Hello,

We sell building kits for children from ten up through our own web shop. We would like a tracked toy robot, driven from a wired hand controller, that drives, steers, and raises its front end to lift small things or to look over them. It is the first form of a three-in-one kit: the same modules will later be rearranged into a gripper and a forklift, so they must come apart again. Please design only the rover now. We expect to sell 50,000 a year.

It runs indoors on floors and short carpet, at 80 mm/s or more. The front edge has to rise at least 75 mm with a 100 g load, and stay up when the control is let go. With its nose down, and leaving the loose wiring aside, the rover must fit a tray of 260 × 180 × 110 mm. The controller should be no wider than 100 mm, for small hands. The whole set should weigh less than 600 g with its cells.

Power comes from ordinary AA cells. Their compartment must open only with a tool and keep hold of its screw, as the rules for electric toys (EN IEC 62115) ask. Each drive control must survive a 50 N push.

Returns eat our margin. Most come from gears stripped when a child holds something that is moving, from plugs forced on the wrong way round, and from pieces snapped in the parcel. We will deliver the motorised units and the controller ready built. The buyer does the rest with one small cross-head screwdriver.

We want to sell at about 50 euros, so the packed kit may cost us 13. The maker is a toy moulder. Its moulds can have two side slides at most, and its assemblers have hand presses and screwdrivers, nothing automatic.

Kind regards

The designer's answer:

**A nose that lifts without tipping the body**

The hard requirement is the lift. When the nose goes up, the rover stands only on the tracks behind the hinge, so everything ahead of that hinge tries to tip it. A 100 g load sits about 100 mm ahead. I budget 355 g for the rover, 70 g for the controller and 92 g for four cells, 517 g in all.

My layout puts the rover's centre of gravity only 1.6 mm behind the hinge, an estimate to be weighed. That would just carry an empty nose (if it weighs out worse, the tail needs ballast), but only 355 × 1.6 / 100 ≈ 6 g on the deck. With the full load the centre moves to (355 × 1.6 − 100 × 100) / 455 ≈ −21 mm, ahead of the hinge. Ballast in the tail would have to balance 10,000 g·mm. At 80 mm behind the hinge that is about 120 g, which breaks the 600 g limit. I use a prop instead: a strut that folds out by hand from under the body and puts a steel ball on the floor 44 mm ahead of the hinge. The price is that the child must remember it.

Weight ahead of the hinge is now expensive, so the front frames get 1.1 mm inner walls where the rear ones have 2.5 mm.

**Drive through the hinge**

The nose tracks need power. Two more motors up there, 17 g each and some 80 mm ahead, would add 2,700 g·mm against a margin of 570. So the power travels through the tracks. On each side a rear track turns a sprocket on the tilt axle. Prongs on that sprocket turn a wheel of a middle track, and this drives the front track in the same way. The axles stand 54 mm apart. The nose tilts about the middle track's own rear axle, so no track changes length.

Front and rear tracks share one lane, with the middle tracks outside them. A third lane would add 19 mm a side and make the rover 198 mm wide, against 180 allowed.

Each side has a size 130 brushed motor: 3 V, 0.7 N mm at 9,600 rpm. A pinion, a crown gear and four spur stages give 28/10 × 2.5³ × 3 = 131 to 1. That is 73 rpm and, at an assumed efficiency of 0.59, 0.054 N m. On a 14 mm pitch radius this gives 107 mm/s and 3.9 N a side, 7.7 N in all against a laden weight of 4.5 N. With one 2.5 stage fewer I would have about 3 N, too little for carpet. Speeds and loads are small, so the gears run greased on plain shafts and moulded journals, without rolling bearings.

**Lifting, holding and being held**

The tilt axle already carries two running wheels on each side, so I lift from above. A third motor of the same kind lies in the head and turns a 16 mm crank on each side. Each crank pulls an arm, the arm swings a link through 52°, and the link raises the deck by a short post. Over 135° of crank the nose tilts 44°. The deck's front edge, 132 mm from the axle, rises 132 × (sin 50° − sin 6°) ≈ 87 mm.

The load must stay up without power. A plain spur train could run backwards, so the first stage is a single-start worm with a lead angle of 4.4°. The ratio is 779, which gives 0.7 N mm × 779 × 0.3 ≈ 0.16 N m at the cranks. I estimate that the full load asks 0.13, still to be tested.

Stalled on a full 3 V, the same motor could put 3.5 N mm × 779 × 0.3 ≈ 0.8 N m into the gears, and this is exactly the customer's stripped gear. So the last gear drives its hub through ramped dogs under a spring. It slips and clicks at about 0.22 N m, between 0.17 and 0.3 as friction varies. A flange and an E-clip on the hub take the spring's force, so the housing does not feel it. The clutch also serves the ends of travel, where ribs on the cranks meet a block on the head. That saves limit switches.

**Three motors on four wires**

Each motor must run both ways. Reversing switches would need two wires a motor, six in all. If I tap a pack of four AA cells in the middle, each motor hangs between the tap and one contact that touches plus or minus 3 V, and four cores are enough. Cells in the rover would make it five, though their weight would have helped the tail. The contacts are stamped phosphor bronze strips that spring open, so letting go means stop.

The cells lie side by side in a 62 mm holder. With the lid's screw beside it, the case comes to 85 mm wide. A resettable fuse for each motor holds 0.6 A and trips at 1.2 A. Every plug has a rib that strikes its header's wall when turned round.

**What the moulder gets**

At 50,000 a year the plastic pieces are moulded. Shells, frames and links are ABS, which takes tapping screws well. Gears, wheels and snap pins are acetal, for low friction and springy legs. The tracks are TPE, stripped off their core. The 13 euro aim favours repeats: three equal motors, seven equal compound gears, ten equal idlers and caps. It also rules out sensors and electronics beyond fuses.

Two slides are the limit, and the chassis uses both. It is split from its pan at the height of the shafts, so one straight pull forms every shaft's seat. Most gears are gated in a sunk place, where the stub touches nothing.

**Building and rebuilding**

The factory drops the motors and loaded shafts into the chassis, closes the pan with four screws, adds the finished head, the links and the rear tracks, and builds the controller. The drive sprockets are pressed onto hexagon shafts. A web between the shafts' inner stops carries that push across the body.

The buyer builds the front modules, screws them to the deck, pushes two knobs through the posts into the links, and adds the middle modules and the plugs. The knobs pull out again with an estimated 12 N. The idler caps have the same sloped barbs, and are prised out with the screwdriver.

**Check against the brief**

- Tray: met, at 235 × 160 × 99 mm of 260 × 180 × 110.
- Controller width: met, 85 mm of 100.
- Mass: 517 g by budget, to be weighed.
- Speed: 107 mm/s with 3 V at the motor. Cells and cable take some of that, so it is to be tested on the floor and on carpet.
- Steering: the two sides run separately, but 160 mm of track must skid sideways in a turn; to be tried on carpet too.
- Lift height: 87 mm as drawn. With the crank stopped after 90° the nose still tilts 40°, which gives 132 × (sin 46° − sin 6°) ≈ 81 mm. That is only 6 mm over the 75 asked, so what play and bending take under load has to be worked out.
- 100 g load: only with the strut folded out, and to be tested. Even at the deck's front edge the centre of gravity stays about 28 mm ahead of the hinge, inside the ball's 44. With the strut stowed, more than about 6 g lifts the tail instead. This is the design's main weakness, and it stays open: the customer must be asked whether a prop set by hand will do. If not, the cells and some ballast must go into the tail.
- Holding when let go: by the worm, to be tested under load.
- Stripped gears: missed on the track drives. The lift has its clutch. It limits torque, not force: after 129° of swing crank and arm come into line, and a nose held near there loads the linkage far more than one held low down. A finger could be crushed there, so the crank must stop well short of that line, after about 90° instead of 135°. Past the line the nose's weight presses the crank onto its stop, but at 90° it turns the crank back, and only the worm holds it, through the clutch. Whether that is enough, or the crank needs a catch, has to be worked out. The model still swings through 135°, which holds up its release; the pinch that remains at the earlier stop is to be tested. Its lowest slip torque, 0.17, is close to the 0.13 needed. The track drives have only their fuses, and a stall draws about 1.4 A against the 1.2 A trip, so tired cells may not trip them. Nor is a fuse quick enough to spare the teeth: with little friction a full stall comes near 3.5 N mm × 131 ≈ 0.46 N m, and the rotor's momentum adds to it. So each drive needs a clutch too, which slips at about twice the 0.054 N m of driving. The lift's clutch is 25 mm long, and a drive shaft has only 16 mm between its inner stop and the chassis wall, so a shorter one has to be worked out. The model that follows doesn't have it, and this holds up its release. A motor left stalled also grows hot. A clutch lets it turn on instead, and cells too tired to make it slip heat the motor less; how hot it gets is to be tested.
- Plugs: none seats reversed, as its rib stops it at least 2.8 mm short. The pins are 6 mm long, so whether they touch a contact by then is to be tested. The three motor plugs are alike for rebuilding, so a child can still swap two motors or set a plug one pin aside. Each needs a key of its own, unless the customer, still to be asked, is content with marks.
- 50 N on a drive lever: to be tested. At its stop the lever presses there with 50 × 21.5 / 12.5 = 86 N. The two trunnions then share about 100 N, which bends each at roughly 23 MPa.
- Cell compartment: met as drawn. The lid has two tongues and one screw, kept by a washer. The standard's tests are still to be run.
- Parcel: to be drop tested. Strut and fork tines fold flat for it.
- Two slides: met on the chassis, with one at each side; for the other moulds they have to be counted with the moulder.
- Hand assembly: presses and screwdrivers can't solder, so boards and leads must be bought ready soldered.
- One screwdriver: the buyer's screws all have a cross recess, but an M2 screw has a number 0 (ISO 7045) and 2.6 mm ones commonly a number 1. They must all be ordered with one size of recess, and tried with one tip.
- Coming apart: by screwdriver and by pulling the knobs, whose force is to be tested. With square barbs an idler cap would come off only with a small tube, pushed in from behind. So the caps have barbs sloped like the knobs', on legs as short as theirs, and two notches under the rim, where the screwdriver's tip can prise them out; their hold and the prising are to be tested.
- Cost: not costed; the packed kit must be priced against the 13 euros before release. The equal motors, repeated gears, simple contacts and four-core cable serve it.

design.py (build123d, millimetres) builds the pieces and their assembly, and ends with product, the parts list, where each made piece names the folder of its shop programs. Its other words: bodies: what moves as one, the first standing still; joins: how the copies of a body hold; joints: a tree, each at 0 in the pose drawn; stops: copies that meet at the end of a range; loops: pins that close a linkage; couples: gears, screws, belts and cables; rolls: how it runs on the floor; cables: drawn only; order: each copy with the way it comes from, and how far; show: about six seconds of the product at work; along: threaded on before the wire is fixed; beside: lies by the product; bends: pressed aside as the other moves; carries: the load of its use; yearly: how many are made in a year; spec: the ratings, loads, sizes and flows of such a product; drives: what moves each axis; tools: tool points with their payload. Part 1 of 4:

FILE: design.py
import functools
import math

from build123d import *


# x runs across the rover (its left side is +x), y to the rear, z up; the tilt axis stands over the origin.
# Pieces that are moulded sideways are drawn in the side plane: sketch (y, z), height x.

# ---------------------------------------------------------------- mouldings and screws
WALL = 1.4
RIB = 1.1
DRAFT = 1
FINE_DRAFT = 0.6  # ribs, posts and bores
PLAY = 0.25  # on the diameter of a running fit
GRIP, HEX_GRIP = 0.05, 0.05  # on the diameter of a press fit, and across the flats of a hexagon seat
LEAD_IN = 0.3
SNAP_PIN, SNAP_LEG, SNAP_BARB, SNAP_TIP, SNAP_PLAY = 3, 0.95, 0.4, 1.6, 0.1  # split ends of the push pins
SCREW, PILOT, CLEAR, WELL = 2.6, 2.1, 2.9, 5.4  # tapping screw 2.6, its holes, and the well for its head
SMALL_SCREW, SMALL_PILOT, SMALL_CLEAR = 2.3, 1.8, 2.5
BOSS, SMALL_BOSS, WELL_FLOOR = 5.4, 4.6, 1.6
FLANGE = 7.8  # head of the flanged screws
DOWEL = 2.4  # moulded pins that line up the halves of both gearboxes

# ---------------------------------------------------------------- wheels and tracks
AXLE_Z = 16.5
SPAN = 54
REAR, TILT, FRONT = (SPAN, AXLE_Z), (0, AXLE_Z), (-SPAN, AXLE_Z)
REAR_IDLERS = [(81.5, 32.5), (19, 46)]
FRONT_IDLERS = [(-35, 34), (-126.5, 25.5), (-106, 10)]
SPROCKET_R, SPROCKET_TEETH, SPROCKET_W = 13, 13, 15
TOOTH_HIGH, TOOTH_WIDE = 1.8, 2.8
HUB_D, MIDDLE_HUB, MIDDLE_WEB = 9.2, 11.2, 1.8
PRONGS, PRONG_R, PRONG_ANGLE, PRONG_LONG = 4, (4.7, 7.4), 44, 7.5
IDLER_R, IDLER_W, IDLER_POST = 6.5, 13, 6.4
IDLER_HUB = 3.5  # where the hub begins
IDLER_TEETH, IDLER_TOOTH_HIGH = 7, 1.5  # they guide the track by its windows
CAP_D, CAP_HIGH = 8, 2.6
CAP_SEAT = 8.4
TRACK_W = 17.5
TRACK_PITCH_LINE, TRACK_BAND, TRACK_CLEAT = 1, 1.9, 3.8  # from the inner face
TRACK_STRETCH = 0.3  # a track is moulded this far inside its wheels, 1.9 short, and is drawn so; fitted, it pulls with about 2 N
CLEAT_W, WINDOW = 2.8, 3.5
TRACK_BOW = 200  # radius to which a free upper run springs up
LANE, MID_LANE = 48.8, 67.8  # x of the tracks' middles
WHEEL_X, MID_WHEEL_X = LANE - SPROCKET_W / 2, MID_LANE - SPROCKET_W / 2

# ---------------------------------------------------------------- track frames
FRAME_X = (39.3, 40.8, 56)  # back, face of the back plate, face of the rim
FRAME_RIM, FRAME_PANEL = 1.2, 1.2
FRONT_WALL, REAR_WALL = 1.1, 2.5  # the nose is kept light, so that the body outweighs it about the tilt axle
REAR_BLOCK = [(4, 36), (11.5, 44), (26, 45.6), (76.5, 38.1), (80.5, 25), (68, 13.4), (54, 5), (9, 5), (9, 29)]
FRONT_BLOCK = [(-124, 30), (-122.5, 17.5), (-106, 7), (-70, 7), (-70, 30.4), (-43.5, 33.1), (-43.5, 38.2)]
FRONT_POCKET = (-86, -76, 11, 24.5)
AXLE_POST, AXLE_END, AXLE_KEY = 7.2, 5.4, 6.3
AXLE_SHOULDER, AXLE_TOP = 71.8, 77.4
IDLER_TOP = 54.6
FRAME_SCREWS = [(8, 19.3), (62, 19.3)]  # behind the sprockets
COVER_R, COVER_BAR, COVER_X = 12, 19, (75.7, 79.5)

# ---------------------------------------------------------------- chassis and pan
CHASSIS_HALF, CHASSIS_Y, CHASSIS_TOP = 35, (-13, 77), 32
PLINTH_HALF, PLINTH_Y, PLINTH_TOP = 23, 10.4, 45
POD_INNER, POD_BOTTOM, POD_CHIN, POD_HEEL = 7, 4.8, 8, 10
PAN_SEAT = AXLE_Z - 2.5  # of the screw heads
PAN_SCREWS = [(s * 30.2, y) for y in (4, 68) for s in (1, -1)]
PAN_DOWELS = [(s * 31.4, 20) for s in (1, -1)]
BRACKET_X, BRACKET_Y, BRACKET_TOP = (10.5, 23), (-6, 10), 44.6
BRACKET_SCREWS = [(16.5, 6.8), (-16.5, 6.8)]
STRUT_PIVOT, STRUT_LONG, STRUT_THICK, STRUT_STOWED, STRUT_SWING = (-5.5, AXLE_Z), 40.5, 4, -9.5, 151
STRUT_PIN, STRUT_HEEL, BALL, BALL_SEAT = 3, 11.2, 6, 3.35
RING_CORD, RING_GAP = 1, 0.8  # the O-rings that brake the strut

# ---------------------------------------------------------------- gearing
MODULE, SHIFT, BACKLASH = 0.5, 0.25, 0.1
MOTOR_TEETH, CROWN_TEETH, PINION_TEETH, WHEEL_TEETH, OUTPUT_TEETH, WORM_WHEEL_TEETH, SAFETY_TEETH = 10, 28, 12, 30, 36, 34, 44
WHEEL_FACE, GEAR_LONG, GEAR_STEP, MOTOR_PINION_LONG, LONG_GEAR, CLUTCH_LONG = 2, 5.8, 3, 4.5, 7.4, 5.3
LONG_GEAR_FACE = 2.2  # leaves the safety gear room to ride up its dogs
GATE_AT, GATE_DIMPLE, GATE_SUNK = (4.8, 0), 2, 0.6  # gates lie sunk in the gears' backs and on a flat of the clutch hub, so that their stubs touch nothing
SHAFT, SHAFT_LONG, HEX, HEX_LONG, HEX_CHAMFER = 2, 24, 3, 38, 0.4  # the hexagon wire is drawn to h9
STAGE = MODULE * (PINION_TEETH + WHEEL_TEETH) / 2
LAY_2 = (SPAN - MODULE * (PINION_TEETH + OUTPUT_TEETH) / 2, AXLE_Z)
LAY_1 = (LAY_2[0] - STAGE, AXLE_Z)
MOTOR_D, MOTOR_FLATS, MOTOR_LONG, MOTOR_BOSS, MOTOR_SHAFT = 20.1, 15.1, 25, 6.1, 9  # motor of size 130
MOTOR_X, MOTOR_Y, MOTOR_TAB = 17.2, 17.5, 6.6
CROWN_X, GEAR_X, OUTPUT_X, LAY_X, DRIVE_SHAFT_X = 12.1, 18.8, 22, 9, 18
SHAFT_STOP_X, LEAD_ARCH = DRIVE_SHAFT_X - 0.2 - RIB, (4, 4.5)  # half width and height of the motor leads' way through the web between the stops
OUTPUT_FACE, JOURNAL = [GEAR_X + 2 * GEAR_STEP + x - OUTPUT_X for x in (WHEEL_FACE + 0.5, GEAR_LONG)], 6
WORM_R, WORM_LONG = 3.25, 10.4
DOGS, NOTCHES, DOG_R, DOG_HIGH, DOG_RAMP = 6, 12, (5.4, 8.4), 0.7, 40
CLUTCH_WEB, CLUTCH_CUP, SLEEVE = 2.2, 17.6, 6.5
SPRING_WIRE, SPRING_D, SPRING_COILS, SPRING_FREE, SPRING_FITTED, SPRING_SEAT = 0.9, 8.8, 6, 24, 14.6, -2
CLIP_GROOVE, CLIP_D, CLIP_THICK = 5, 11, 0.7  # DIN 6799
CLIP_Z = SPRING_SEAT - SPRING_FITTED - CLIP_THICK
SLIP_TORQUE = 0.22  # N m, of the greased safety gear (0.17 to 0.3 as friction varies); its spring then presses with 23 N. The full load asks 0.13
DRIVE_RATIO = CROWN_TEETH / MOTOR_TEETH * (WHEEL_TEETH / PINION_TEETH) ** 3 * OUTPUT_TEETH / PINION_TEETH
LIFT_RATIO = WORM_WHEEL_TEETH * (WHEEL_TEETH / PINION_TEETH) ** 2 * SAFETY_TEETH / PINION_TEETH


def polar(centre, radius, angle):
    return centre[0] + radius * math.cos(math.radians(angle)), centre[1] + radius * math.sin(math.radians(angle))


def heading(a, b):
    return math.degrees(math.atan2(b[1] - a[1], b[0] - a[0]))


def carried(origin, angle, point):
    """Where a point of a piece lies when the piece stands at origin, turned by angle."""
    return polar(polar(origin, point[0], angle), point[1], angle + 90)


# ---------------------------------------------------------------- head
SHOULDER, BARREL_R = (36, 66), 14.5
HEAD_HALF, PANEL_HALF, FACE_HALF, LUG_INNER = 14.8, 17.5, 13, 12
HEAD_TAIL = [(89, PLINTH_TOP), (89, 42), (94, 42), (98, 64), (92, 64.5)]
HEAD_SIDE = [(31, PLINTH_TOP), *HEAD_TAIL, (88.5, 77), (59, 80.5), (48.5, 99), (43.5, 99), (41.8, 96), (41.8, 76), (31, 60)]
HEAD_PANEL = [(31, PLINTH_TOP), *HEAD_TAIL, (90.6, 69.5), (62, 69.5), (53.5, 52.5), (31, 52.5)]
FACE_Y, FACE_TOP, BROW_TOP = 28.5, 89.5, 91
VISOR_HALF, VISOR_Z, VISOR_DEEP = 9.6, (79.3, 88.3), 1.2
EYE_X, EYE_Z = (2.4, 9), (80, 87.7)
BAR_AT, BAR_D, BAR_PIN = (45.5, 95), 4.4, 2.4
HEAD_SCREWS = [(38, 48.8), (50, 83.5), (92, 60.3)]
TAIL_CORNER = (-1.2, 5, 0, 3.6)  # from the rear screw: its boss is joined fully to the corner of the tail
HEAD_PEG, HEAD_LUG, HEAD_SLIDE = (69, 49), 2.4, 4.6  # the head slides back so far into the chassis's hook, and is screwed to its lug
HEAD_DOWELS, HEAD_DOWEL_LONG = [(34.6, 85.4), (84, 74.9)], 7
HUB_BEARING_X, JOURNAL_X = 11, HEAD_HALF - WALL - 0.6  # the clutch hub runs in the shells between these, the cranks beyond
HEAD_PEG_X, HEAD_SEATS = -12.6, (HEAD_LUG / 2, 0, 0)  # the screw bosses end at the lug or at the seam
LIFT_1 = (SHOULDER[0] + MODULE * (PINION_TEETH + SAFETY_TEETH) / 2, SHOULDER[1])
LIFT_2 = polar(LIFT_1, STAGE, 24)
LIFT_MOTOR = (59.5, LIFT_1[1] - MODULE * WORM_WHEEL_TEETH / 2 - WORM_R)
WORM_Y, WORM_FACE, LIFT_GEAR_X, LONG_GEAR_X, SAFETY_X, LIFT_SHAFT_X = 57.4, 2.5, 1.5, 3.8, 6.8, -10.2
BOARD = 1.6
PIN_PITCH, PIN, PIN_HOLE = 2.54, 0.64, 1  # pin headers
HEADER_REACH = 1.5 + PIN_PITCH  # from the holes of an angled header to its plug
HEAD_BOARD, HEAD_BOARD_Z = (24, 68.5, 84), 70.4  # width, front and rear edge
CABLE_PLUG_Y, MOTOR_HEADER_Y, LEAD_NOTCH = 72, 80, (95.5, 52.2)
PLUG_THICK, CABLE_PLUG_THICK = 2.5, 5
PLUG_KEY, PLUG_KEY_LONG = 0.8, 3  # a rib on each plug, which strikes its header's wall if the plug is turned round
CABLE_PLUG_HIGH, CABLE_PLUG_ENDS, MOTOR_PLUG_LONG, BATTERY_PLUG_LONG = 12.7, 2.4, 14, 7.5

# ---------------------------------------------------------------- linkage
CRANK_LONG, CRANK_ANGLE, CRANK_SWING = 16, 130, 135
CRANK_X, CRANK_HUB, CRANK_PIN, CRANK_SPIGOT, CRANK_JOURNAL = 15.2, 15, 4.8, 3.8, 6.4
STOP_R, STOP_ARC, STOP_HIGH = (3.8, 5.75), 40, 2.2  # a block on the head ends the swing between two ribs of the crank
WRIST = polar(SHOULDER, CRANK_LONG, CRANK_ANGLE)
ARM_ANGLE, ARM_X, ARM_HEAD_X, ARM_CATCH_X = 12.3, (22.5, 29.8), 19.5, 27.7
ARM_SIDE = [(4, -8.3), (4, 9.3), (-32.5, 9.3), (-34, 10.3), (-48.5, 10.3), (-48.5, -3), (-14.5, -3), (-10, -8.3)]
ARM_SLOT = [(-43.1, -3.5), (-39.9, -3.5), (-39.3, 4), (-43.7, 4)]
KNUCKLE_EYE, KNUCKLE_X, KNUCKLE_PIN = (-47.8, -12.6), (24.6, 27), 5.3
ELBOW = carried(WRIST, ARM_ANGLE, KNUCKLE_EYE)
PIVOT, PIVOT_D = (2, 39), 4.4
PIVOT_SPIGOT, PIVOT_BEAD = 3.6, 0.18  # on the diameter
SPIGOT_LONG, SPIGOT_ROOM = 1.8, 0.5  # the cap leaves room for the gate's stub on the bar's end
KNOB, KNOB_HIGH = (-49, 57.6), 5.4
KNOB_PIN, KNOB_STEP_X, KNOB_CATCH_X, KNOB_LEGS = 4, 28, 21, 4.1
LINK_SIDE = [(-49, 53), (-40, 51), (-22, 49.5), (-7, 36.5), (2, 34.4), (6, 42), (-9, 60), (-16, 62), (-28, 61), (-45, 63), (-49, 62)]
LINK_X = (27.3, 29.3, 31)
LINK_STUB_X = 17.6  # the stub passes the open tine
POST_X, POST_W = (34.6, 37.6), 8.5

# ---------------------------------------------------------------- deck, drawn level from the top of its front edge
DECK_AT, DECK_SLOPE, DECK_LONG = (-131.5, 30.5), 3.5, 75
DECK_SECTION = [(10, -3.8), (14.5, 0), (24.5, 0), (28.6, -5), (28.6, -7.4), (26.6, -7.4), (23, -2), (15.2, -2), (10.7, -5.8)]
DECK_EDGE, DECK_TONGUE, DECK_PIN_Y, DECK_PIN = -6.2, (3, 12.5), 72, 4
POST_FOOT = carried(DECK_AT, DECK_SLOPE, (DECK_PIN_Y, DECK_EDGE))
DECK_UNDER, TONGUE_Z = DECK_SECTION[4][1], (-8, -3.2)
NOSE_SCREW, DECK_SCREW = (33.3, sum(DECK_TONGUE) / 2), (31.4, 63.4)  # they tie each front frame to the carriage from below
NOSE_SEAT, DECK_SEAT = -9.4, -9  # of their heads
DECK_GROOVE = 0.6
DECK_WINDOWS = [(18.5, 28), (38, 47.5), (56.5, 70)]  # in the floor under the forks, to lighten the nose
NOSE_LUG_X = 29
HEEL_SLOT, HEEL_WALL = (6.2, 15.6), (61.8, 64)  # the heel of the open tine hangs in the slot and bears on the wall
FORK_PLAN = [(0.1, 0), (26, 0), (26, 24), (19.5, 24), (19.5, 70.5), (HEEL_SLOT[1], 70.5), (HEEL_SLOT[1], HEEL_WALL[1]), (HEEL_SLOT[0], HEEL_WALL[1]), (HEEL_SLOT[0], 70.5), (0.1, 70.5)]
FORK_TOP, FORK_HOLES = 6.2, [(11.5, 47), (11.5, 56)]
FORK_PEGS, FORK_PEG, FORK_SEAT, FORK_SCREW, FORK_SCREW_Z = [(6, 14), (6, 52)], 3, 3.3, (6, 33), -2.4
TINE_X, TINE_HIGH, TINE_PIVOT_Y, TINE_PIN_LONG = (4.8, 17), 5, 66.5, 36
TINE_HEEL, TINE_NECK = 6.3, 5.3  # behind and before the pin
TINE_PIVOT, TINE_HOLE_X = (TINE_PIVOT_Y, FORK_TOP + TINE_HIGH / 2), TINE_PIN_LONG / 2 + 0.2

# ---------------------------------------------------------------- controller: x to the right, y up, z to the front from the seam
CONTROLLER_AT, CONTROLLER_TURN = (-145, -59.6), 49.5
CASE_W, CASE_H, CASE_HALF, CASE_CORNER, CASE_WALL = 85, 76, 19, 17, 1.7
CASE_FRONT_EDGE, CASE_REAR_EDGE = 9, 7
DIALS, DIAL_R = [(20.8, 49), (-20.8, 49)], (16, 18.6)
CASE_SCREWS, CASE_TOP_SCREWS = [(22.8, 19.7), (-22.8, 19.7)], [(20, 63.5), (-20, 63.5)]
CASE_JOINT = 9  # height at which the lower screws' bosses meet
LEVER_Z, DRUM_R, DRUM_W, LEVER_SWING = 14.5, 10.4, 20, 12
HANDLE_D, HANDLE_LONG, HANDLE_OUT = 7.8, 15, 21.5
TRUNNION, TRUNNION_X, KEEPER_HOLE = 3.2, 11.5, 3.6
FLAP_PIVOT, FLAP_HALF, FLAP_SWING, FLAP_PIN = (11, 71.6), 7, 5.5, 2.4
FLAP_NOSE_Y, FLAP_TAIL = 59.4, 4
FLAP_LUG = (2.2, 0.7, 10)  # half width, height and reach of the lugs beside the flaps' necks
KEY_BOARD, KEY_BOARD_Z, KEY_BOARD_TAB = (72, 26, 68.5), 2, (-1, 10.5, 16.5)  # width, lower and upper edge; the tab under the blade's foot
STRIP, LEAF_PRELOAD = 0.3, 0.35  # lever contacts: about 0.7 N at the handle closes them
LEAF_Y, LEAF_W, LEAF_FOOT, LEAF_ROOT, LEAF_RISE, LEAF_LONG, LEAF_DIP, LEAF_TIP, LEAF_BEND = 6.5, 7.6, 2.3, 3, 17, 16.3, 14.5, 9.9, 0.8
BLADE, BLADE_BEND, BLADE_GAP = 0.7, 1.4, 0.55  # flap contact: about 1.3 N on a paddle closes it
CONTACT_X, BLADE_FOOT = 4.7, 7.3
BLADE_Y, BLADE_Z = (17.5, 37.8, 61.3, 67), (2.4, 4, 8.4)  # ends of foot, blade and tongue; lower edge, top of the tongue and of the blade
CONTACT_PEG, LEAF_PEG_Y = 1.6, 3.2  # two pegs of the front shell locate each contact, and the board
BLADE_SCREWS, BLADE_PEGS = ([(CONTACT_X, y) for y in pair] for pair in ((24.6, 30.6), (19.6, 35.6)))
LEAF_SCREWS, LEAF_PEGS = ([(s * CONTACT_X, DIALS[0][1] + t * y) for s in (1, -1) for t in (1, -1)] for y in (LEAF_Y, LEAF_PEG_Y))
CONTACT_SCREWS, CONTACT_PEGS = LEAF_SCREWS + BLADE_SCREWS, LEAF_PEGS + BLADE_PEGS
KEEPERS = [(x + s * TRUNNION_X, y) for x, y in DIALS for s in (1, -1)]
CONTACT_PIN, CONTACT_PIN_HIGH = 0.96, 6.8
CONTACT_PINS = [(s * (BLADE / 2 + BLADE_GAP + CONTACT_PIN / 2), 65.5) for s in (1, -1)]
BATTERY_HEADER, CABLE_PADS = (-12, 30), (0, 61.5)
HOLDER, CELL_D, CELL_LONG, CELL_PITCH = (62, 57, 15.4), 14.3, 50.3, 15.1  # 4 x AA (IEC LR6)
BAY_FLOOR, HOLDER_SCREW, HOLDER_SEAT = -1.9, (0, 13.5), 1.2
LID_HALF, LID_TONGUES, LID_TONGUE, LID_HOOK = 34.2, (23, 53), 8, 2  # half width; the tongues' places, width and reach under the shell
LID_SCREW, LID_SEAT, LID_EAR, LID_WASHER = (35.9, CASE_H / 2), 2.1 - CASE_HALF, 3.4 - CASE_HALF, 0.5
INSERT_Z, INSERT_D, INSERT_LONG = LID_EAR + LID_WASHER + 0.1, 3, 4
LEAD_HOLE, LEAD_WINDOW = (BATTERY_HEADER[0], 13), (-17, -7, 10.8, 22)  # the battery plug passes the window
WIRE = 1.1


# ================================================================ sketches and features
def disc(d, *centres):
    with BuildSketch() as sketch:
        with Locations(*(centres or [(0, 0)])):
            Circle(d / 2)
    return sketch.sketch


def outline(*points, r=0):
    turns_left = sum(a[0] * b[1] - b[0] * a[1] for a, b in zip(points, points[1:] + points[:1])) > 0
    with BuildSketch() as sketch:
        Polygon(*(points if turns_left else points[::-1]), align=None)
        if r:
            fillet(sketch.vertices(), r)
    return sketch.sketch


def slab(x0, x1, y0, y1, r=0):
    return outline((x0, y0), (x1, y0), (x1, y1), (x0, y1), r=r)


def grown(shape, by):
    if not by:
        return shape
    with BuildSketch() as sketch:
        add(shape)
        offset(amount=by, kind=Kind.INTERSECTION)
    return sketch.sketch


def hexagon(across):
    with BuildSketch() as sketch:
        RegularPolygon(across / 2, 6, major_radius=False)
    return sketch.sketch


def sector(inner, outer, start, end):
    with BuildSketch() as sketch:
        with BuildLine():
            near, far = (CenterArc((0, 0), r, start, end - start) for r in (inner, outer))
            Line(near @ 0, far @ 0)
            Line(near @ 1, far @ 1)
        make_face()
    return sketch.sketch


def prism(sketch, start, end, draft=DRAFT, level=None):
    """The sketch drawn out from height start to end. It has its own size at level, and narrows toward end by the draft."""
    neutral = Plane((0, 0, start if level is None else level), z_dir=(0, 0, end - start))
    solids = [Solid.extrude(Pos(0, 0, start) * face, (0, 0, end - start)) for face in sketch.faces()]
    if draft:
        solids = [s.draft([f for f in s.faces() if abs(f.normal_at().Z) < 0.5], neutral, draft) for s in solids]
    return Part(solids)


def pad(*how, **more):
    add(prism(*how, **more))


def pocket(*how, **more):
    add(prism(*how, **more), mode=Mode.SUBTRACT)


def across(sketch, x0, x1):
    """A sketch of the side plane, drawn out along x."""
    return Plane.YZ.location * prism(sketch, x0, x1, 0)


def turned(*profile, at=(0, 0)):
    """A round body from its (radius, height) profile."""
    return Pos(*at) * Solid.revolve(Plane.XZ.location * outline(*profile).face(), 360, Axis.Z)


def peg(d, start, end, *centres):
    """Round pins with a lead-in at their tips."""
    tip = math.copysign(LEAD_IN, end - start)
    add([turned((0, start), (d / 2, start), (d / 2, end - tip), (d / 2 - LEAD_IN, end), (0, end), at=c) for c in centres or [(0, 0)]])


def bore(d, mouth, end, *centres):
    """Round holes with a lead-in at their mouths."""
    tip = math.copysign(LEAD_IN, end - mouth)
    add([turned((0, mouth), (d / 2 + LEAD_IN, mouth), (d / 2, mouth + tip), (d / 2, end), (0, end), at=c) for c in centres or [(0, 0)]], mode=Mode.SUBTRACT)


def pilot(d, mouth, end, *centres):
    """Drafted holes for tapping screws; they have their size where the thread grips."""
    pocket(disc(d, *centres), mouth, end, FINE_DRAFT, level=mouth + math.copysign(3, end - mouth))
    pocket(disc(d + 2 * LEAD_IN, *centres), mouth, mouth + math.copysign(LEAD_IN, end - mouth), 45)


def dowel_holes(mouth, end, *centres):
    """Holes with a lead-in, drafted like their dowels."""
    pocket(disc(DOWEL + 0.1, *centres), mouth, end, FINE_DRAFT)
    pocket(disc(DOWEL + 0.1 + 2 * LEAD_IN, *centres), mouth, mouth + math.copysign(LEAD_IN, end - mouth), 45)


def hex_bore(mouth, end, entry=None):
    """A press seat for the hexagon shaft of 3 across flats; from entry to its mouth the shaft runs free."""
    pocket(hexagon(HEX - HEX_GRIP), mouth, end, 0)
    if entry is not None:
        pocket(disc(HEX + 0.7), entry, mouth, FINE_DRAFT, level=mouth)
    pocket(disc(HEX + 0.7), mouth, mouth + math.copysign(0.4, end - mouth), 45)


def split_end(d, root, catch, tip, ramp=0):
    """Two legs from the height root, which give toward each other; their barbs spring out behind the height catch. With a ramp on their backs they pull out again."""
    r, way = d / 2, math.copysign(1, tip - root)
    add(turned((0, root), (r, root), (r, catch), (0, catch)))
    back = [(r, catch), (r + SNAP_BARB, catch + way * ramp)] if ramp else [(r + SNAP_BARB, catch)]
    barbs = turned((0, catch), *back, (r + SNAP_BARB, catch + way * (ramp + LEAD_IN)), (r - LEAD_IN, tip), (0, tip))
    add(barbs & prism(slab(-0.32 * d, 0.32 * d, -d, d), catch, tip, 0))
    pocket(slab(-d, d, SNAP_LEG - r, r - SNAP_LEG), root, tip, 0)


def pin_head(d, high, r):
    """The head of a push pin, which is moulded lying down: both faces are slightly coned for draft."""
    cone = d / 2 * math.tan(math.radians(DRAFT))
    with BuildPart() as head:
        add(turned((0, 0), (d / 2, cone), (d / 2, high - cone), (0, high)))
        fillet(head.edges().filter_by(GeomType.CIRCLE).sort_by(Axis.Z)[-1], r)
    return head.part


def rounded_block(sketch, start, end, r, level=None):
    with BuildPart() as block:
        pad(sketch, start, end, level=level)
        fillet(block.edges().group_by(Axis.Z)[-1 if end > start else 0], r)
    return block.part


def mirrored(piece, plane=Plane.XY):
    with BuildPart() as other:
        add(piece)
        mirror(about=plane, mode=Mode.REPLACE)
    return other.part


# ================================================================ tracks
def wraps(wheels):
    """For each (centre, radius) of a loop, taken anticlockwise: the angles at which the band runs on and off."""
    off = [heading(a, b) - math.degrees(math.acos((ra - rb) / math.dist(a, b))) for (a, ra), (b, rb) in zip(wheels, wheels[1:] + wheels[:1])]
    return [(c, r, off[k - 1], off[k - 1] + (off[k] - off[k - 1]) % 360) for k, (c, r) in enumerate(wheels)]


def hull(wheels, more=0):
    with BuildSketch() as sketch:
        with BuildLine():
            arcs = [CenterArc(c, r + more, on, off - on) for c, r, on, off in wraps(wheels)]
            for a, b in zip(arcs, arcs[1:] + arcs[:1]):
                Line(a @ 1, b @ 0)
        make_face()
    return sketch.sketch


class Loop:
    """The pitch line of a track as moulded. Its first wheel is a sprocket with a tooth at the angle given; the run after the wheel numbered bowed arches."""

    def __init__(self, sprockets, idlers, tooth, bowed=None):
        self.wheels = [(c, SPROCKET_R) for c in sprockets] + [(c, IDLER_R) for c in idlers]
        self.arcs = [(c, r - TRACK_STRETCH) for c, r in self.wheels]
        if bowed is not None:
            (a, r), (b, _) = self.arcs[bowed:bowed + 2]
            half = math.dist(a, b) / 2
            self.arcs.insert(bowed + 1, (carried(a, heading(a, b), (half, math.sqrt((TRACK_BOW - r + 0.05) ** 2 - half ** 2))), TRACK_BOW))
        arcs = wraps([(c, r + TRACK_PITCH_LINE) for c, r in self.arcs])
        self.runs, self.length = [], 0
        for (c, r, on, off), (c2, r2, on2, _) in zip(arcs, arcs[1:] + arcs[:1]):
            self.runs.append((self.length, c, r, on, off))
            self.length += r * math.radians(off - on) + math.dist(polar(c, r, off), polar(c2, r2, on2))
        r, on = arcs[0][1:3]
        self.links = round((self.length / math.tau + TRACK_STRETCH) * SPROCKET_TEETH / (r + TRACK_STRETCH))
        self.pitch = self.length / self.links
        self.first = r * math.radians((tooth - on) % (360 / SPROCKET_TEETH))

    def place(self, link):
        """The middle of a link's window on the inner face, with x pointing outward."""
        s = (self.first + link * self.pitch) % self.length
        start, c, r, on, off = [run for run in self.runs if run[0] <= s][-1]
        angle = min(on + math.degrees((s - start) / r), off)
        return Pos(carried(c, angle, (r - TRACK_PITCH_LINE, s - start - r * math.radians(angle - on)))) * Rot(0, 0, angle)

    def tooth(self, wheel):
        start, _, r, on, _ = next(run for run in self.runs if run[1] == self.wheels[wheel][0])
        return on + math.degrees((self.first - start) % self.pitch / r)


MIDDLE_LOOP = Loop([TILT, FRONT], [], 0, bowed=0)
FRONT_LOOP = Loop([FRONT], FRONT_IDLERS, MIDDLE_LOOP.tooth(1))
REAR_LOOP = Loop([TILT, REAR], REAR_IDLERS, 0, bowed=2)


def track(loop):
    """An endless band: cleats outside, hinge grooves inside, and between the cleats a window for the wheels' teeth, which widens inward to let the mould's blade go."""
    windows, cleats = ([loop.place(k + half) for k in range(loop.links)] for half in (0, 0.5))
    half = CLEAT_W / 2
    cleat = outline((1, -half), (TRACK_CLEAT - 0.7, -half + 0.15), (TRACK_CLEAT, -half + 0.7), (TRACK_CLEAT, half - 0.7), (TRACK_CLEAT - 0.7, half - 0.15), (1, half))
    groove = outline((-0.5, -0.9), (0.8, -0.4), (0.8, 0.4), (-0.5, 0.9))
    with BuildPart() as band:
        with BuildSketch():
            add(hull(loop.arcs, TRACK_BAND))
            add([at * cleat for at in cleats])
            add(hull(loop.arcs), mode=Mode.SUBTRACT)
            add([at * groove for at in cleats], mode=Mode.SUBTRACT)
        extrude(amount=TRACK_W / 2, both=True)
        window = prism(outline((-0.6, -WINDOW / 2), (2.2, -1.55), (2.2, 1.55), (-0.6, WINDOW / 2)), -WINDOW / 2, WINDOW / 2, 0)
        dimples = [prism(slab(TRACK_BAND - 0.25, TRACK_BAND + 0.3, -1.1, 1.1), s * 3, s * 7.4, 0) for s in (1, -1)]
        add([at * cut for at in windows for cut in (window, *dimples)], mode=Mode.SUBTRACT)
    return band.part


def make_rear_track():
    return track(REAR_LOOP)


def make_middle_track():
    return track(MIDDLE_LOOP)


def make_front_track():
    return track(FRONT_LOOP)


# ================================================================ wheels
def prongs(more=0):
    return Sketch([sector(PRONG_R[0] - more, PRONG_R[1] + more, a - PRONG_ANGLE / 2 - 10 * more, a + PRONG_ANGLE / 2 + 10 * more).face() for a in range(0, 360, 360 // PRONGS)])


def toothed_rim(r, wide, teeth, high):
    """A drum with a row of teeth in the middle of the track's lane."""
    middle = SPROCKET_W / 2
    with BuildPart() as rim:
        for end in (0, wide):
            pad(disc(2 * r), middle, end, FINE_DRAFT)
        with BuildSketch(Plane.XY.offset(middle)):
            with PolarLocations(0, teeth):
                add(outline((r - 0.5, -1.45), (r + high, -0.75), (r + high, 0.75), (r - 0.5, 1.45)))
        extrude(amount=TOOTH_WIDE / 2, both=True)
    return rim.part


def toothed_drum(mouth, floor, hub):
    """A sprocket's rim and teeth, hollow from the height mouth to floor round its hub."""
    with BuildPart() as drum:
        add(toothed_rim(SPROCKET_R, SPROCKET_W, SPROCKET_TEETH, TOOTH_HIGH))
        pocket(disc(2 * (SPROCKET_R - RIB - 0.1)) - disc(hub - 0.3), mouth, floor, FINE_DRAFT)
    return drum.part


def pronged_drum(hub):
    """The four prongs on its face plug into a wheel of a middle track."""
    with BuildPart() as wheel:
        add(toothed_drum(0, SPROCKET_W - WALL, hub))
        pad(disc(HUB_D + 0.8), SPROCKET_W, MID_WHEEL_X - WHEEL_X, FINE_DRAFT)
        pad(prongs(), SPROCKET_W, SPROCKET_W + PRONG_LONG, FINE_DRAFT)
        chamfer(wheel.edges().group_by(Axis.Z)[-1], LEAD_IN)
    return wheel.part


def make_sprocket():
    with BuildPart() as wheel:
        add(pronged_drum(HUB_D + 0.6))
        pocket(disc(AXLE_POST + PLAY), 0, MID_WHEEL_X - WHEEL_X, FINE_DRAFT)
        pocket(disc(AXLE_POST + PLAY + 0.5), 0, LEAD_IN, 45)
    return wheel.part


def make_drive_sprocket():
    """It is pressed on until its lip meets the shaft's end."""
    foot, lip = FRAME_X[0] - 1.5 - WHEEL_X, DRIVE_SHAFT_X + HEX_LONG - WHEEL_X
    with BuildPart() as wheel:
        add(pronged_drum(JOURNAL + 1.8))
        pad(disc(JOURNAL), 0, foot, FINE_DRAFT)  # runs in the rear frame
        chamfer(wheel.faces().sort_by(Axis.Z)[0].edges(), 0.2)
        pocket(disc(AXLE_POST), MID_WHEEL_X - WHEEL_X, lip + RIB)
        pocket(disc(HEX + 0.7), foot, lip - 7, FINE_DRAFT, level=lip - 7)
        pocket(hexagon(HEX - HEX_GRIP), lip - 7, lip - 3, FINE_DRAFT, level=lip - 3)  # the press seat: a taper, then straight
        pocket(hexagon(HEX - HEX_GRIP), lip - 3, lip, 0)
        pocket(disc(HEX - 0.4), lip, lip + RIB, 0)
    return wheel.part


def make_middle_wheel():
    with BuildPart() as wheel:
        add(toothed_drum(SPROCKET_W, MIDDLE_WEB, HUB_D - 0.1))
        pocket(disc(HUB_D + 1), SPROCKET_W, MIDDLE_HUB, 0)
        pocket(disc(AXLE_POST + PLAY), 0, SPROCKET_W, FINE_DRAFT, level=WHEEL_X - MID_WHEEL_X)
        pocket(disc(AXLE_POST + PLAY + 0.1), 0, LEAD_IN, 45)
        pocket(prongs(0.05), 0, MIDDLE_WEB, 0)
    return wheel.part


def make_idler():
    with BuildPart() as idler:
        add(toothed_rim(IDLER_R, IDLER_W, IDLER_TEETH, IDLER_TOOTH_HIGH))
        pocket(disc(IDLER_POST + PLAY), 0, IDLER_W, FINE_DRAFT)
        chamfer(idler.edges().group_by(Axis.Z)[-1], LEAD_IN)
        rim = 2 * (IDLER_R - 0.95)
        pocket(disc(rim), 0, IDLER_HUB, FINE_DRAFT, level=IDLER_HUB)  # cored from the inner side
        pocket(disc(rim) - disc(IDLER_POST + 2), IDLER_HUB, IDLER_W - RIB, FINE_DRAFT)
    return idler.part


def make_idler_cap():
    """Its split end is the knob's, so it comes out again when a screwdriver's tip prises it up at a notch under the rim."""
    catch = -CAP_SEAT - SNAP_PLAY
    with BuildPart() as cap:
        add(Rot(0, 0, 90) * pin_head(CAP_D, CAP_HIGH, 1.2))
        for a in (0, 180):  # the notches open the same way as the slot between the legs, and end below the rim's rounding
            pocket(sector(2.2, CAP_D / 2 + 0.5, a - 18, a + 18), -0.1, 1.2, 0)
        pad(disc(SNAP_PIN), 1, catch + KNOB_LEGS, 0)
        split_end(SNAP_PIN, catch + KNOB_LEGS, catch, catch - SNAP_TIP - SNAP_BARB, ramp=SNAP_BARB)
    return cap.part


# ================================================================ track frames
def frame(loop, block, arches, wall, recess=None, notch=None):
    """A back plate inside the track, a hollow block with a rim between the wheels, and a post for each idler."""
    back, plate, face = FRAME_X
    idlers = [c for c, r in loop.wheels if r == IDLER_R]

    def between_wheels(inset):
        return grown(outline(*block), -inset) - [disc(2 * (r + inset), c) for c, r in arches]

    with BuildPart() as body:
        pad(hull(loop.wheels, -0.5) - notch if notch else hull(loop.wheels, -0.5), back, plate)
        pad(between_wheels(0), plate, face, FINE_DRAFT)
        pocket(between_wheels(FRAME_RIM + 0.15), face, face - FRAME_PANEL, 0)
        room = prism(between_wheels(wall), back, face - FRAME_PANEL - wall, FINE_DRAFT, level=plate)
        add(room - recess if recess else room, mode=Mode.SUBTRACT)
        pad(disc(2 * IDLER_R - 1.2, *idlers), plate, WHEEL_X - 0.2, 0)
        pad(disc(IDLER_POST, *idlers), plate, IDLER_TOP, FINE_DRAFT, level=WHEEL_X)
    return body.part


def cap_seats(idlers):
    """Stepped holes through the posts: the caps' barbs catch behind the step, and their ramps let them out again."""
    step = IDLER_TOP - CAP_SEAT
    pocket(disc(SNAP_PIN + SNAP_PLAY, *idlers), IDLER_TOP, step, FINE_DRAFT, level=step)
    pocket(disc(SNAP_PIN + 2 * SNAP_BARB + 0.2, *idlers), NOSE_LUG_X, step, FINE_DRAFT, level=step)


def axle_post(centre, end, top):
    """The hollow post on which a sprocket and a middle wheel run; its end takes the middle frame and a screw."""
    back, plate, _ = FRAME_X
    pad(disc(HUB_D + 0.4, centre), plate, WHEEL_X - 0.2, 0)
    pad(disc(AXLE_POST, centre), plate, AXLE_SHOULDER, FINE_DRAFT, level=WHEEL_X)
    pad(Pos(centre) * end, AXLE_SHOULDER, top, FINE_DRAFT)
    pocket(disc(AXLE_POST - 2.7, centre), back, top - 8.6, FINE_DRAFT)
    pilot(PILOT, top, top - 7.2, centre)


def keyed_end(more=0):
    half = (AXLE_END + more) / 2
    return disc(AXLE_KEY + more) & slab(-half, half, -half, half)


@functools.cache
def make_left_rear_frame():
    back, plate, face = FRAME_X
    arches = [(TILT, 16.4), (REAR, 15.2), (REAR_IDLERS[0], 8.5), (REAR_IDLERS[1], 9.2)]
    with BuildPart() as body:
        add(frame(REAR_LOOP, REAR_BLOCK, arches, REAR_WALL, notch=outline((24, 46.2), (75.2, 38.6), (88, 38.6), (88, 55), (24, 55))))
        pad(outline((48.2, 41.6), (48.2, 35.3), (53.6, 33), (53.6, 32.3), (54.8, 32.3), (54.8, 33.9), (49.4, 36.2), (49.4, 41.4)), face - FRAME_PANEL, face, 0)
        for k in range(5):  # grille between the sprockets
            z = 15.2 + 2.2 * k
            pad(slab(15, 41, z - 0.55, z + 0.55) - disc(34, TILT) - disc(31.6, REAR), face - FRAME_PANEL, face - 0.4, 0)
        axle_post(TILT, disc(AXLE_END), AXLE_TOP + 0.2)
        pad(disc(JOURNAL + 3.2, REAR), back, back - 1.5)
        pad(disc(JOURNAL + 3.2, REAR), plate, WHEEL_X - 0.2, 0)
        bore(JOURNAL + PLAY, WHEEL_X - 0.2, back - 1.5, REAR)
        pocket(disc(CLEAR, *FRAME_SCREWS), plate, back, 0)
        cap_seats(REAR_IDLERS)
    return body.part


def make_right_rear_frame():
    return mirrored(make_left_rear_frame())


def deck_screw_holes(below):
    """Upright holes through the floor of a front frame's nose lug and through its shelf, drawn on so far below them."""
    spots = [(*carried(DECK_AT, DECK_SLOPE, (y, seat + WELL_FLOOR / 2)), x) for (x, y), seat in ((NOSE_SCREW, NOSE_SEAT), (DECK_SCREW, DECK_SEAT))]
    return [Plane(spot, z_dir=(0, 1, 0)).location * prism(disc(SMALL_CLEAR), -below, 1.1, 0) for spot in spots]


@functools.cache
def make_left_front_frame():
    back, plate, face = FRAME_X
    arches = [(FRONT, 15.4), (FRONT_IDLERS[1], 8.6), (FRONT_IDLERS[2], 9)]
    floor, on_deck = face - 5.5, Pos(DECK_AT) * Rot(0, 0, DECK_SLOPE)
    with BuildPart() as body:
        add(frame(FRONT_LOOP, FRONT_BLOCK, arches, FRONT_WALL, prism(grown(slab(*FRONT_POCKET), RIB + 0.1), face, floor - FRONT_WALL)))
        pocket(slab(*FRONT_POCKET), face, floor)
        for y in (-83.5, -79):  # clips in the pocket
            pad(slab(y - 0.6, y + 0.6, 20, 24.6), floor, face - FRAME_PANEL - 0.2, FINE_DRAFT)
        pad(slab(-78.6, -75.9, 10.9, 12.4), floor, floor + 3, FINE_DRAFT)
        pad(outline((-117.4, 25.5), (-70.8, 30.3), (-70.8, 31.4), (-117.4, 26.6)), face - FRAME_PANEL, face, 0)
        pad(slab(-71.35, -70.2, 30.4, 34.6) + slab(-76.1, -75, 30.4, 34.1), face - FRAME_PANEL, face, 0)  # square socket
        axle_post(FRONT, keyed_end(), AXLE_TOP - 0.1)
        pad(outline((-122, 30.5), (-67, 35.9), (-67, 37.1), (-122, 31.7)), back, back - 2)  # rail along the inner face
        pad(outline((-121, 15.6), (-108.5, 5.9), (-66, 5.9), (-66, 7.1), (-108.1, 7.1), (-120.3, 16.5)), back, back - 1.2, 0)
        y0, y1 = DECK_TONGUE
        pad(on_deck * slab(y0 - 3.6, y1 + 1.6, NOSE_SEAT, TONGUE_Z[1] + 1.4, r=2), back, NOSE_LUG_X, FINE_DRAFT, level=NOSE_SCREW[0])  # nose lug
        pocket(on_deck * slab(y0 - 0.2, y1 + 0.2, TONGUE_Z[0] - 0.04, TONGUE_Z[1] + 0.3), NOSE_LUG_X, back, FINE_DRAFT, level=NOSE_SCREW[0])
        x, y = DECK_SCREW
        pad(on_deck * slab(y - 3.2, y + 3.2, DECK_SEAT, DECK_UNDER), back, x - 2.8, FINE_DRAFT, level=x)  # shelf under the carriage's wing
        add(deck_screw_holes(1.2), mode=Mode.SUBTRACT)
        pad(disc(DECK_PIN + 3, POST_FOOT), back, POST_X[1] + 0.3)
        bore(DECK_PIN + 0.1, POST_X[1] + 0.3, plate, POST_FOOT)
        cap_seats(FRONT_IDLERS)
    return body.part


def make_right_front_frame():
    return mirrored(make_left_front_frame())


def make_middle_frame():
    """Turns on the rear frame's post and is keyed to the front frame's."""
    rim, face = COVER_X
    rear, front = (0, 0), (-SPAN, 0)

    def bone(inset):
        with BuildSketch() as sketch:
            add(disc(2 * (COVER_R - inset), rear, front))
            add(slab(-SPAN, 0, inset - COVER_BAR / 2, COVER_BAR / 2 - inset))
            fillet([v for v in sketch.vertices() if -SPAN < v.X < 0 and abs(v.Y) > 1], 3 + inset)
        return sketch.sketch

    def spacer(inset):
        return slab(-SPAN + 5, -5, inset + 0.3 - COVER_BAR / 2, COVER_BAR / 2 - 0.3 - inset) - disc(30.8 + 2 * inset, rear, front)

    with BuildPart() as cover:
        add(rounded_block(bone(0), rim, face, 2.2))
        add(rounded_block(bone(WALL), rim, face - WALL, 0.8), mode=Mode.SUBTRACT)
        pad(spacer(0), face - WALL, MID_WHEEL_X, FINE_DRAFT, level=rim)
        pocket(spacer(WALL), MID_WHEEL_X, face - WALL, FINE_DRAFT, level=rim)
        pad(disc(FLANGE + 3.4, rear, front), face - WALL, AXLE_TOP - WALL)
        pad(disc(AXLE_KEY + 2.4, rear, front), AXLE_TOP - WALL, AXLE_SHOULDER + 0.1)
        pocket(disc(FLANGE + 0.8, rear, front), face, AXLE_TOP)
        pocket(disc(AXLE_END + PLAY, rear), AXLE_SHOULDER, AXLE_TOP, FINE_DRAFT)
        pocket(Pos(front) * keyed_end(0.1), AXLE_SHOULDER, AXLE_TOP, FINE_DRAFT)
        pocket(disc(AXLE_END + 0.9, rear, front), AXLE_SHOULDER, AXLE_SHOULDER + 0.4, 45)
        pocket(slab(-SPAN + 9.5, -9.5, -3.6, 3.6, r=0.8), face, face - 0.25, 0)
    return cover.part


# ================================================================ gears
def spur(teeth, shift=0, backlash=BACKLASH):
    """Involute teeth at 20 degrees, the first on the x axis."""
    pitch, pressure = MODULE * teeth / 2, math.radians(20)
    base, tip, root = pitch * math.cos(pressure), pitch + MODULE * (1 + shift), pitch - MODULE * (1.25 - shift)
    thick = MODULE * (math.pi / 2 + 2 * shift * math.tan(pressure)) - backlash / 2

    def half(r):
        angle = math.acos(min(base / r, 1))
        return math.degrees(thick / (2 * pitch) + math.tan(pressure) - pressure - math.tan(angle) + angle)

    low = max(base, root)
    radii = (low, (2 * low + tip) / 3, tip)
    edges = []
    for k in range(teeth):
        a, b = 360 * k / teeth, 360 * (k + 1) / teeth
        up, down = ([polar((0, 0), r, a + s * half(r)) for r in radii] for s in (-1, 1))
        gap = [down[0], *([polar((0, 0), root, a + half(low)), polar((0, 0), root, b - half(low))] if root < base else []), polar((0, 0), low, b - half(low))]
        edges += [Edge.make_three_point_arc(*up), Edge.make_line(up[2], down[2]), Edge.make_three_point_arc(*down[::-1])]
        edges += [Edge.make_line(p, q) for p, q in zip(gap, gap[1:])]
    return Sketch([Face(Wire(edges))])


def make_motor_pinion():
    with BuildPart() as gear:
        pad(spur(MOTOR_TEETH, SHIFT, 0.2), 0, MOTOR_PINION_LONG, 0)
        pad(disc(5.4), 0, -2.5, 0)
        bore(SHAFT - 0.04, -2.5, MOTOR_PINION_LONG)
    return gear.part


def make_crown_gear():
    pitch_r = MODULE * CROWN_TEETH / 2
    pitch = MOTOR_X - MODULE * (MOTOR_TEETH / 2 + SHIFT) - CROWN_X
    root, top = pitch - 1.3 * MODULE, GEAR_X + GEAR_STEP - 0.2 - CROWN_X
    with BuildPart() as gear:
        pad(disc(2 * pitch_r + 2.4), 0, root, 0)
        tooth = across(outline((-0.52, root), (0.52, root), (0.28, pitch), (0.12, pitch + 0.4), (-0.12, pitch + 0.4), (-0.28, pitch)), pitch_r - 0.1, pitch_r + 1.1)
        with PolarLocations(0, CROWN_TEETH):
            add(tooth)
        pad(spur(PINION_TEETH, SHIFT), root, top, 0)
        pocket(disc(2 * pitch_r - 1) - disc(SHAFT + 3), 0, GATE_SUNK, 0)
        bore(SHAFT + 0.1, 0, top)
    return gear.part


def compound(wheel, face, long):
    with BuildPart() as gear:
        pad(wheel, 0, face, 0)
        pad(spur(PINION_TEETH, SHIFT), face, long, 0)
        bore(SHAFT + 0.1, 0, long)
        pocket(disc(GATE_DIMPLE, GATE_AT), 0, GATE_SUNK)
    return gear.part


def make_compound_gear():
    return compound(spur(WHEEL_TEETH, -SHIFT), WHEEL_FACE, GEAR_LONG)


def make_long_gear():
    """Its wheel and long pinion bear the torque at which the safety gear slips."""
    return compound(spur(WHEEL_TEETH, -SHIFT), LONG_GEAR_FACE, LONG_GEAR)


def make_worm_wheel():
    """Straight teeth, thinned for the worm's lead."""
    return compound(spur(WORM_WHEEL_TEETH, backlash=0.16), WORM_FACE, WORM_FACE / 2 + LONG_GEAR_X - 0.2)


def make_output_gear():
    wheel = OUTPUT_FACE
    collar, end = CHASSIS_HALF - WALL - 0.3 - OUTPUT_X, CHASSIS_HALF + 0.5 - OUTPUT_X
    with BuildPart() as gear:
        pad(spur(OUTPUT_TEETH, -SHIFT), *wheel, 0)
        for face, shoulder, tip in ((wheel[0], 2, 0), (wheel[1], collar, end)):
            pad(disc(JOURNAL + 1.4), face, shoulder)
            peg(JOURNAL, shoulder, tip)
        pocket(disc(13.6) - disc(JOURNAL + 1.6), wheel[1], wheel[1] - 1.6, 0)
        hex_bore(wheel[1], 0, entry=end)
    return gear.part


def make_worm():
    """One start, right-handed; its lead angle of 4.4 degrees holds the load."""
    lead, tip, root = math.pi * MODULE, WORM_R + MODULE, WORM_R - 1.25 * MODULE
    width = lambda r: lead / 4 + 0.02 + (r - WORM_R) * math.tan(math.radians(20))
    start = (WORM_Y - LIFT_1[0]) % lead - 2 * lead
    section = Plane.XZ.location * outline(*[(r, start + s * width(r)) for r, s in ((root, -1), (tip + 0.1, -1), (tip + 0.1, 1), (root, 1))]).face()
    groove = Solid.sweep(section, Edge.make_helix(lead, lead, WORM_R, center=(0, 0, start)), is_frenet=True)
    with BuildPart() as worm:
        pad(Rot(0, 0, 45) * disc(2 * tip), 0, WORM_LONG, 0)
        for k in range(math.ceil((WORM_LONG - start) / lead) + 1):
            add(Pos(0, 0, k * lead) * groove, mode=Mode.SUBTRACT, clean=False)
        bore(SHAFT - 0.04, 0, WORM_LONG)
    return worm.part


def dogs(count, deeper=0, wider=0):
    """Radial ridges with equal ramps on both sides, standing down from the web's face."""
    run = 1 / math.tan(math.radians(DOG_RAMP))
    top, tip = 0.3 + DOG_HIGH * run, 0.3 - deeper * run
    ridge = across(outline((-top, CLUTCH_WEB), (top, CLUTCH_WEB), (tip, CLUTCH_WEB - DOG_HIGH - deeper), (-tip, CLUTCH_WEB - DOG_HIGH - deeper)), DOG_R[0] - wider, DOG_R[1] + wider)
    return [Rot(0, 0, 360 * k / count) * ridge for k in range(count)]


def make_safety_gear():
    """Turns loose on the hub. When the cranks are held, its notches ride up the hub's dogs against the spring, and click."""
    with BuildPart() as gear:
        pad(spur(SAFETY_TEETH, -SHIFT), 0, CLUTCH_LONG, 0)
        pad(disc(SPRING_D + 0.6), 0, SPRING_SEAT, FINE_DRAFT)
        pocket(disc(CLUTCH_CUP), CLUTCH_LONG, CLUTCH_WEB, FINE_DRAFT, level=CLUTCH_WEB)
        add(dogs(NOTCHES, 0.1, 0.2), mode=Mode.SUBTRACT)
        bore(SLEEVE + 0.2, SPRING_SEAT, CLUTCH_WEB)
    return gear.part

def make_clutch_hub():
    """Keyed to the cross shaft between the cranks. Its flange and its E-clip take the spring's force, so that the shells feel none of it."""
    flange, top, end = CLUTCH_WEB + 1.6, HEAD_HALF - 2.1 - SAFETY_X, 2.1 - HEAD_HALF - SAFETY_X
    rim = (CLUTCH_CUP - PLAY) / 2
    with BuildPart() as hub:
        pad(disc(2 * rim) - slab(-rim, rim, rim - GATE_SUNK, CLUTCH_CUP), CLUTCH_WEB, flange, 0)
        add(dogs(DOGS))
        pad(disc(SLEEVE), flange, top, FINE_DRAFT)
        pad(disc(SLEEVE), CLUTCH_WEB, end, FINE_DRAFT)
        pocket(disc(SLEEVE + 1) - disc(CLIP_GROOVE), CLIP_Z, CLIP_Z + CLIP_THICK + 0.05, 0)
        pocket(hexagon(HEX + 0.04), top, top - 9, 0)
        pocket(hexagon(HEX + 0.1), end, top - 9, FINE_DRAFT, level=top - 9)
    return hub.part


def make_clutch_spring():
    with BuildPart() as spring:
        pad(disc(SPRING_D) - disc(SPRING_D - 2 * SPRING_WIRE), 0, SPRING_FITTED, 0)
    return spring.part


def make_hex_shaft():
    with BuildPart() as shaft:
        pad(hexagon(HEX), 0, HEX_LONG, 0)
        end = HEX / 2 - HEX_CHAMFER
        add(turned((0, 0), (end, 0), (end + 1, 1), (end + 1, HEX_LONG - 1), (end, HEX_LONG), (0, HEX_LONG)), mode=Mode.INTERSECT)
    return shaft.part


# ================================================================ chassis and pan
def motor_room():
    """The cradle for a size 130 can, as the motor stands; its flats lean for draft."""
    r, flat = MOTOR_D / 2 + 0.05, MOTOR_FLATS / 2 + 0.03
    with BuildPart() as room:
        pad(disc(2 * r) & outline((0, flat + 0.1), (-r - 1, flat - 0.06), (-r - 1, 0.06 - flat), (0, -flat - 0.1), (r + 1, 0.06 - flat), (r + 1, flat - 0.06)), -MOTOR_LONG, 0, 0)
        pad(disc(MOTOR_BOSS + 0.1), -MOTOR_LONG - 2, 2, 0)
    return room.part


def drive_motor_at(s):
    return Plane((s * MOTOR_X, MOTOR_Y, AXLE_Z), x_dir=(0, 0, 1), z_dir=(0, 1, 0)).location


def gearbox_ribs(end):
    """Cradles and shaft seats of both drives, from the joint face to the height end."""
    gears_end, back = GEAR_X + 2 * GEAR_STEP + GEAR_LONG, MOTOR_Y - MOTOR_LONG
    plans = [(POD_INNER + 0.5, 27, y, y + RIB) for y in (-1.5, 11, MOTOR_Y + 0.2)]
    plans += [(x, x + 4.5, back - 0.2 - RIB, back - 0.2) for x in (MOTOR_X - 9, MOTOR_X + 3.6)]
    seats = [(CROWN_X - 0.15 - RIB, LAY_1[0], 4), (gears_end - GEAR_STEP + 0.3, LAY_1[0], 4), (GEAR_X - 0.3 - RIB, LAY_2[0], 4), (gears_end + 0.3, LAY_2[0], 4), (OUTPUT_X + 0.6, SPAN, 5.5)]
    seats += [(SHAFT_STOP_X, SPAN, 2.5)]  # stops the hexagon shaft
    plans += [(x, x + RIB, y - half, y + half) for x, y, half in seats]
    web = slab(-SHAFT_STOP_X, SHAFT_STOP_X, SPAN - WALL / 2, SPAN + WALL / 2)  # backs both stops while the sprockets are pressed on
    return [prism(plan, AXLE_Z, end, -FINE_DRAFT) for plan in (web, *[slab(s * x0, s * x1, y0, y1) for x0, x1, y0, y1 in plans for s in (1, -1)])]


def split_seat(d, *centres):
    """A shaft's seat in the joint face, with a lead-in on both halves."""
    r = d / 2
    mouth = outline((-r - LEAD_IN, 0), (LEAD_IN - r, -0.6), (r - LEAD_IN, -0.6), (r + LEAD_IN, 0), (r - LEAD_IN, 0.6), (LEAD_IN - r, 0.6))
    return disc(d, *centres) + [Pos(c) * mouth for c in centres]


def gearbox_seats():
    seats = [across(disc(STRUT_PIN + PLAY, STRUT_PIVOT), -POD_INNER - 2, POD_INNER + 2),
            Plane.XZ.location * prism(slab(-3.4, 3.4, AXLE_Z - 0.9, AXLE_Z + 1.6, r=0.5), -CHASSIS_Y[1] - 1, -CHASSIS_Y[1] + 2, 0)]
    for s in (1, -1):
        seats += [drive_motor_at(s) * motor_room(), across(split_seat(SHAFT + 0.02, LAY_1, LAY_2), s * LAY_X, s * (LAY_X + SHAFT_LONG)),
                across(split_seat(JOURNAL + PLAY, REAR), s * OUTPUT_X, s * (CHASSIS_HALF + 1))]
    return seats


@functools.cache
def chassis_skin(inset=0):
    front, rear = CHASSIS_Y
    with BuildPart() as skin:
        add(rounded_block(grown(slab(-CHASSIS_HALF, CHASSIS_HALF, front, rear, r=4), -inset), AXLE_Z, CHASSIS_TOP - inset, 2 - inset))
        add(rounded_block(grown(slab(-PLINTH_HALF, PLINTH_HALF, PLINTH_Y, rear - 2.4, r=2.6), -inset), CHASSIS_TOP - 2, PLINTH_TOP - inset, 2 - inset, level=CHASSIS_TOP))
    return skin.part


def dowel_ribs(d):
    """A post under each of the pan's dowels, tied to the side wall."""
    return disc(d, *PAN_DOWELS) + [slab(x, math.copysign(CHASSIS_HALF, x), y - 0.9, y + 0.9) for x, y in PAN_DOWELS]


def hook_mouth():
    """The slot of the chassis's hook, open to the front."""
    y, z = HEAD_PEG
    r = CLEAR / 2
    return disc(CLEAR, HEAD_PEG) + outline((y, z - r), (y, z + r), (y - 1.6, z + r), (y - 3.2, z + r + 0.6), (y - 3.2, z - r - 0.6), (y - 1.6, z - r))
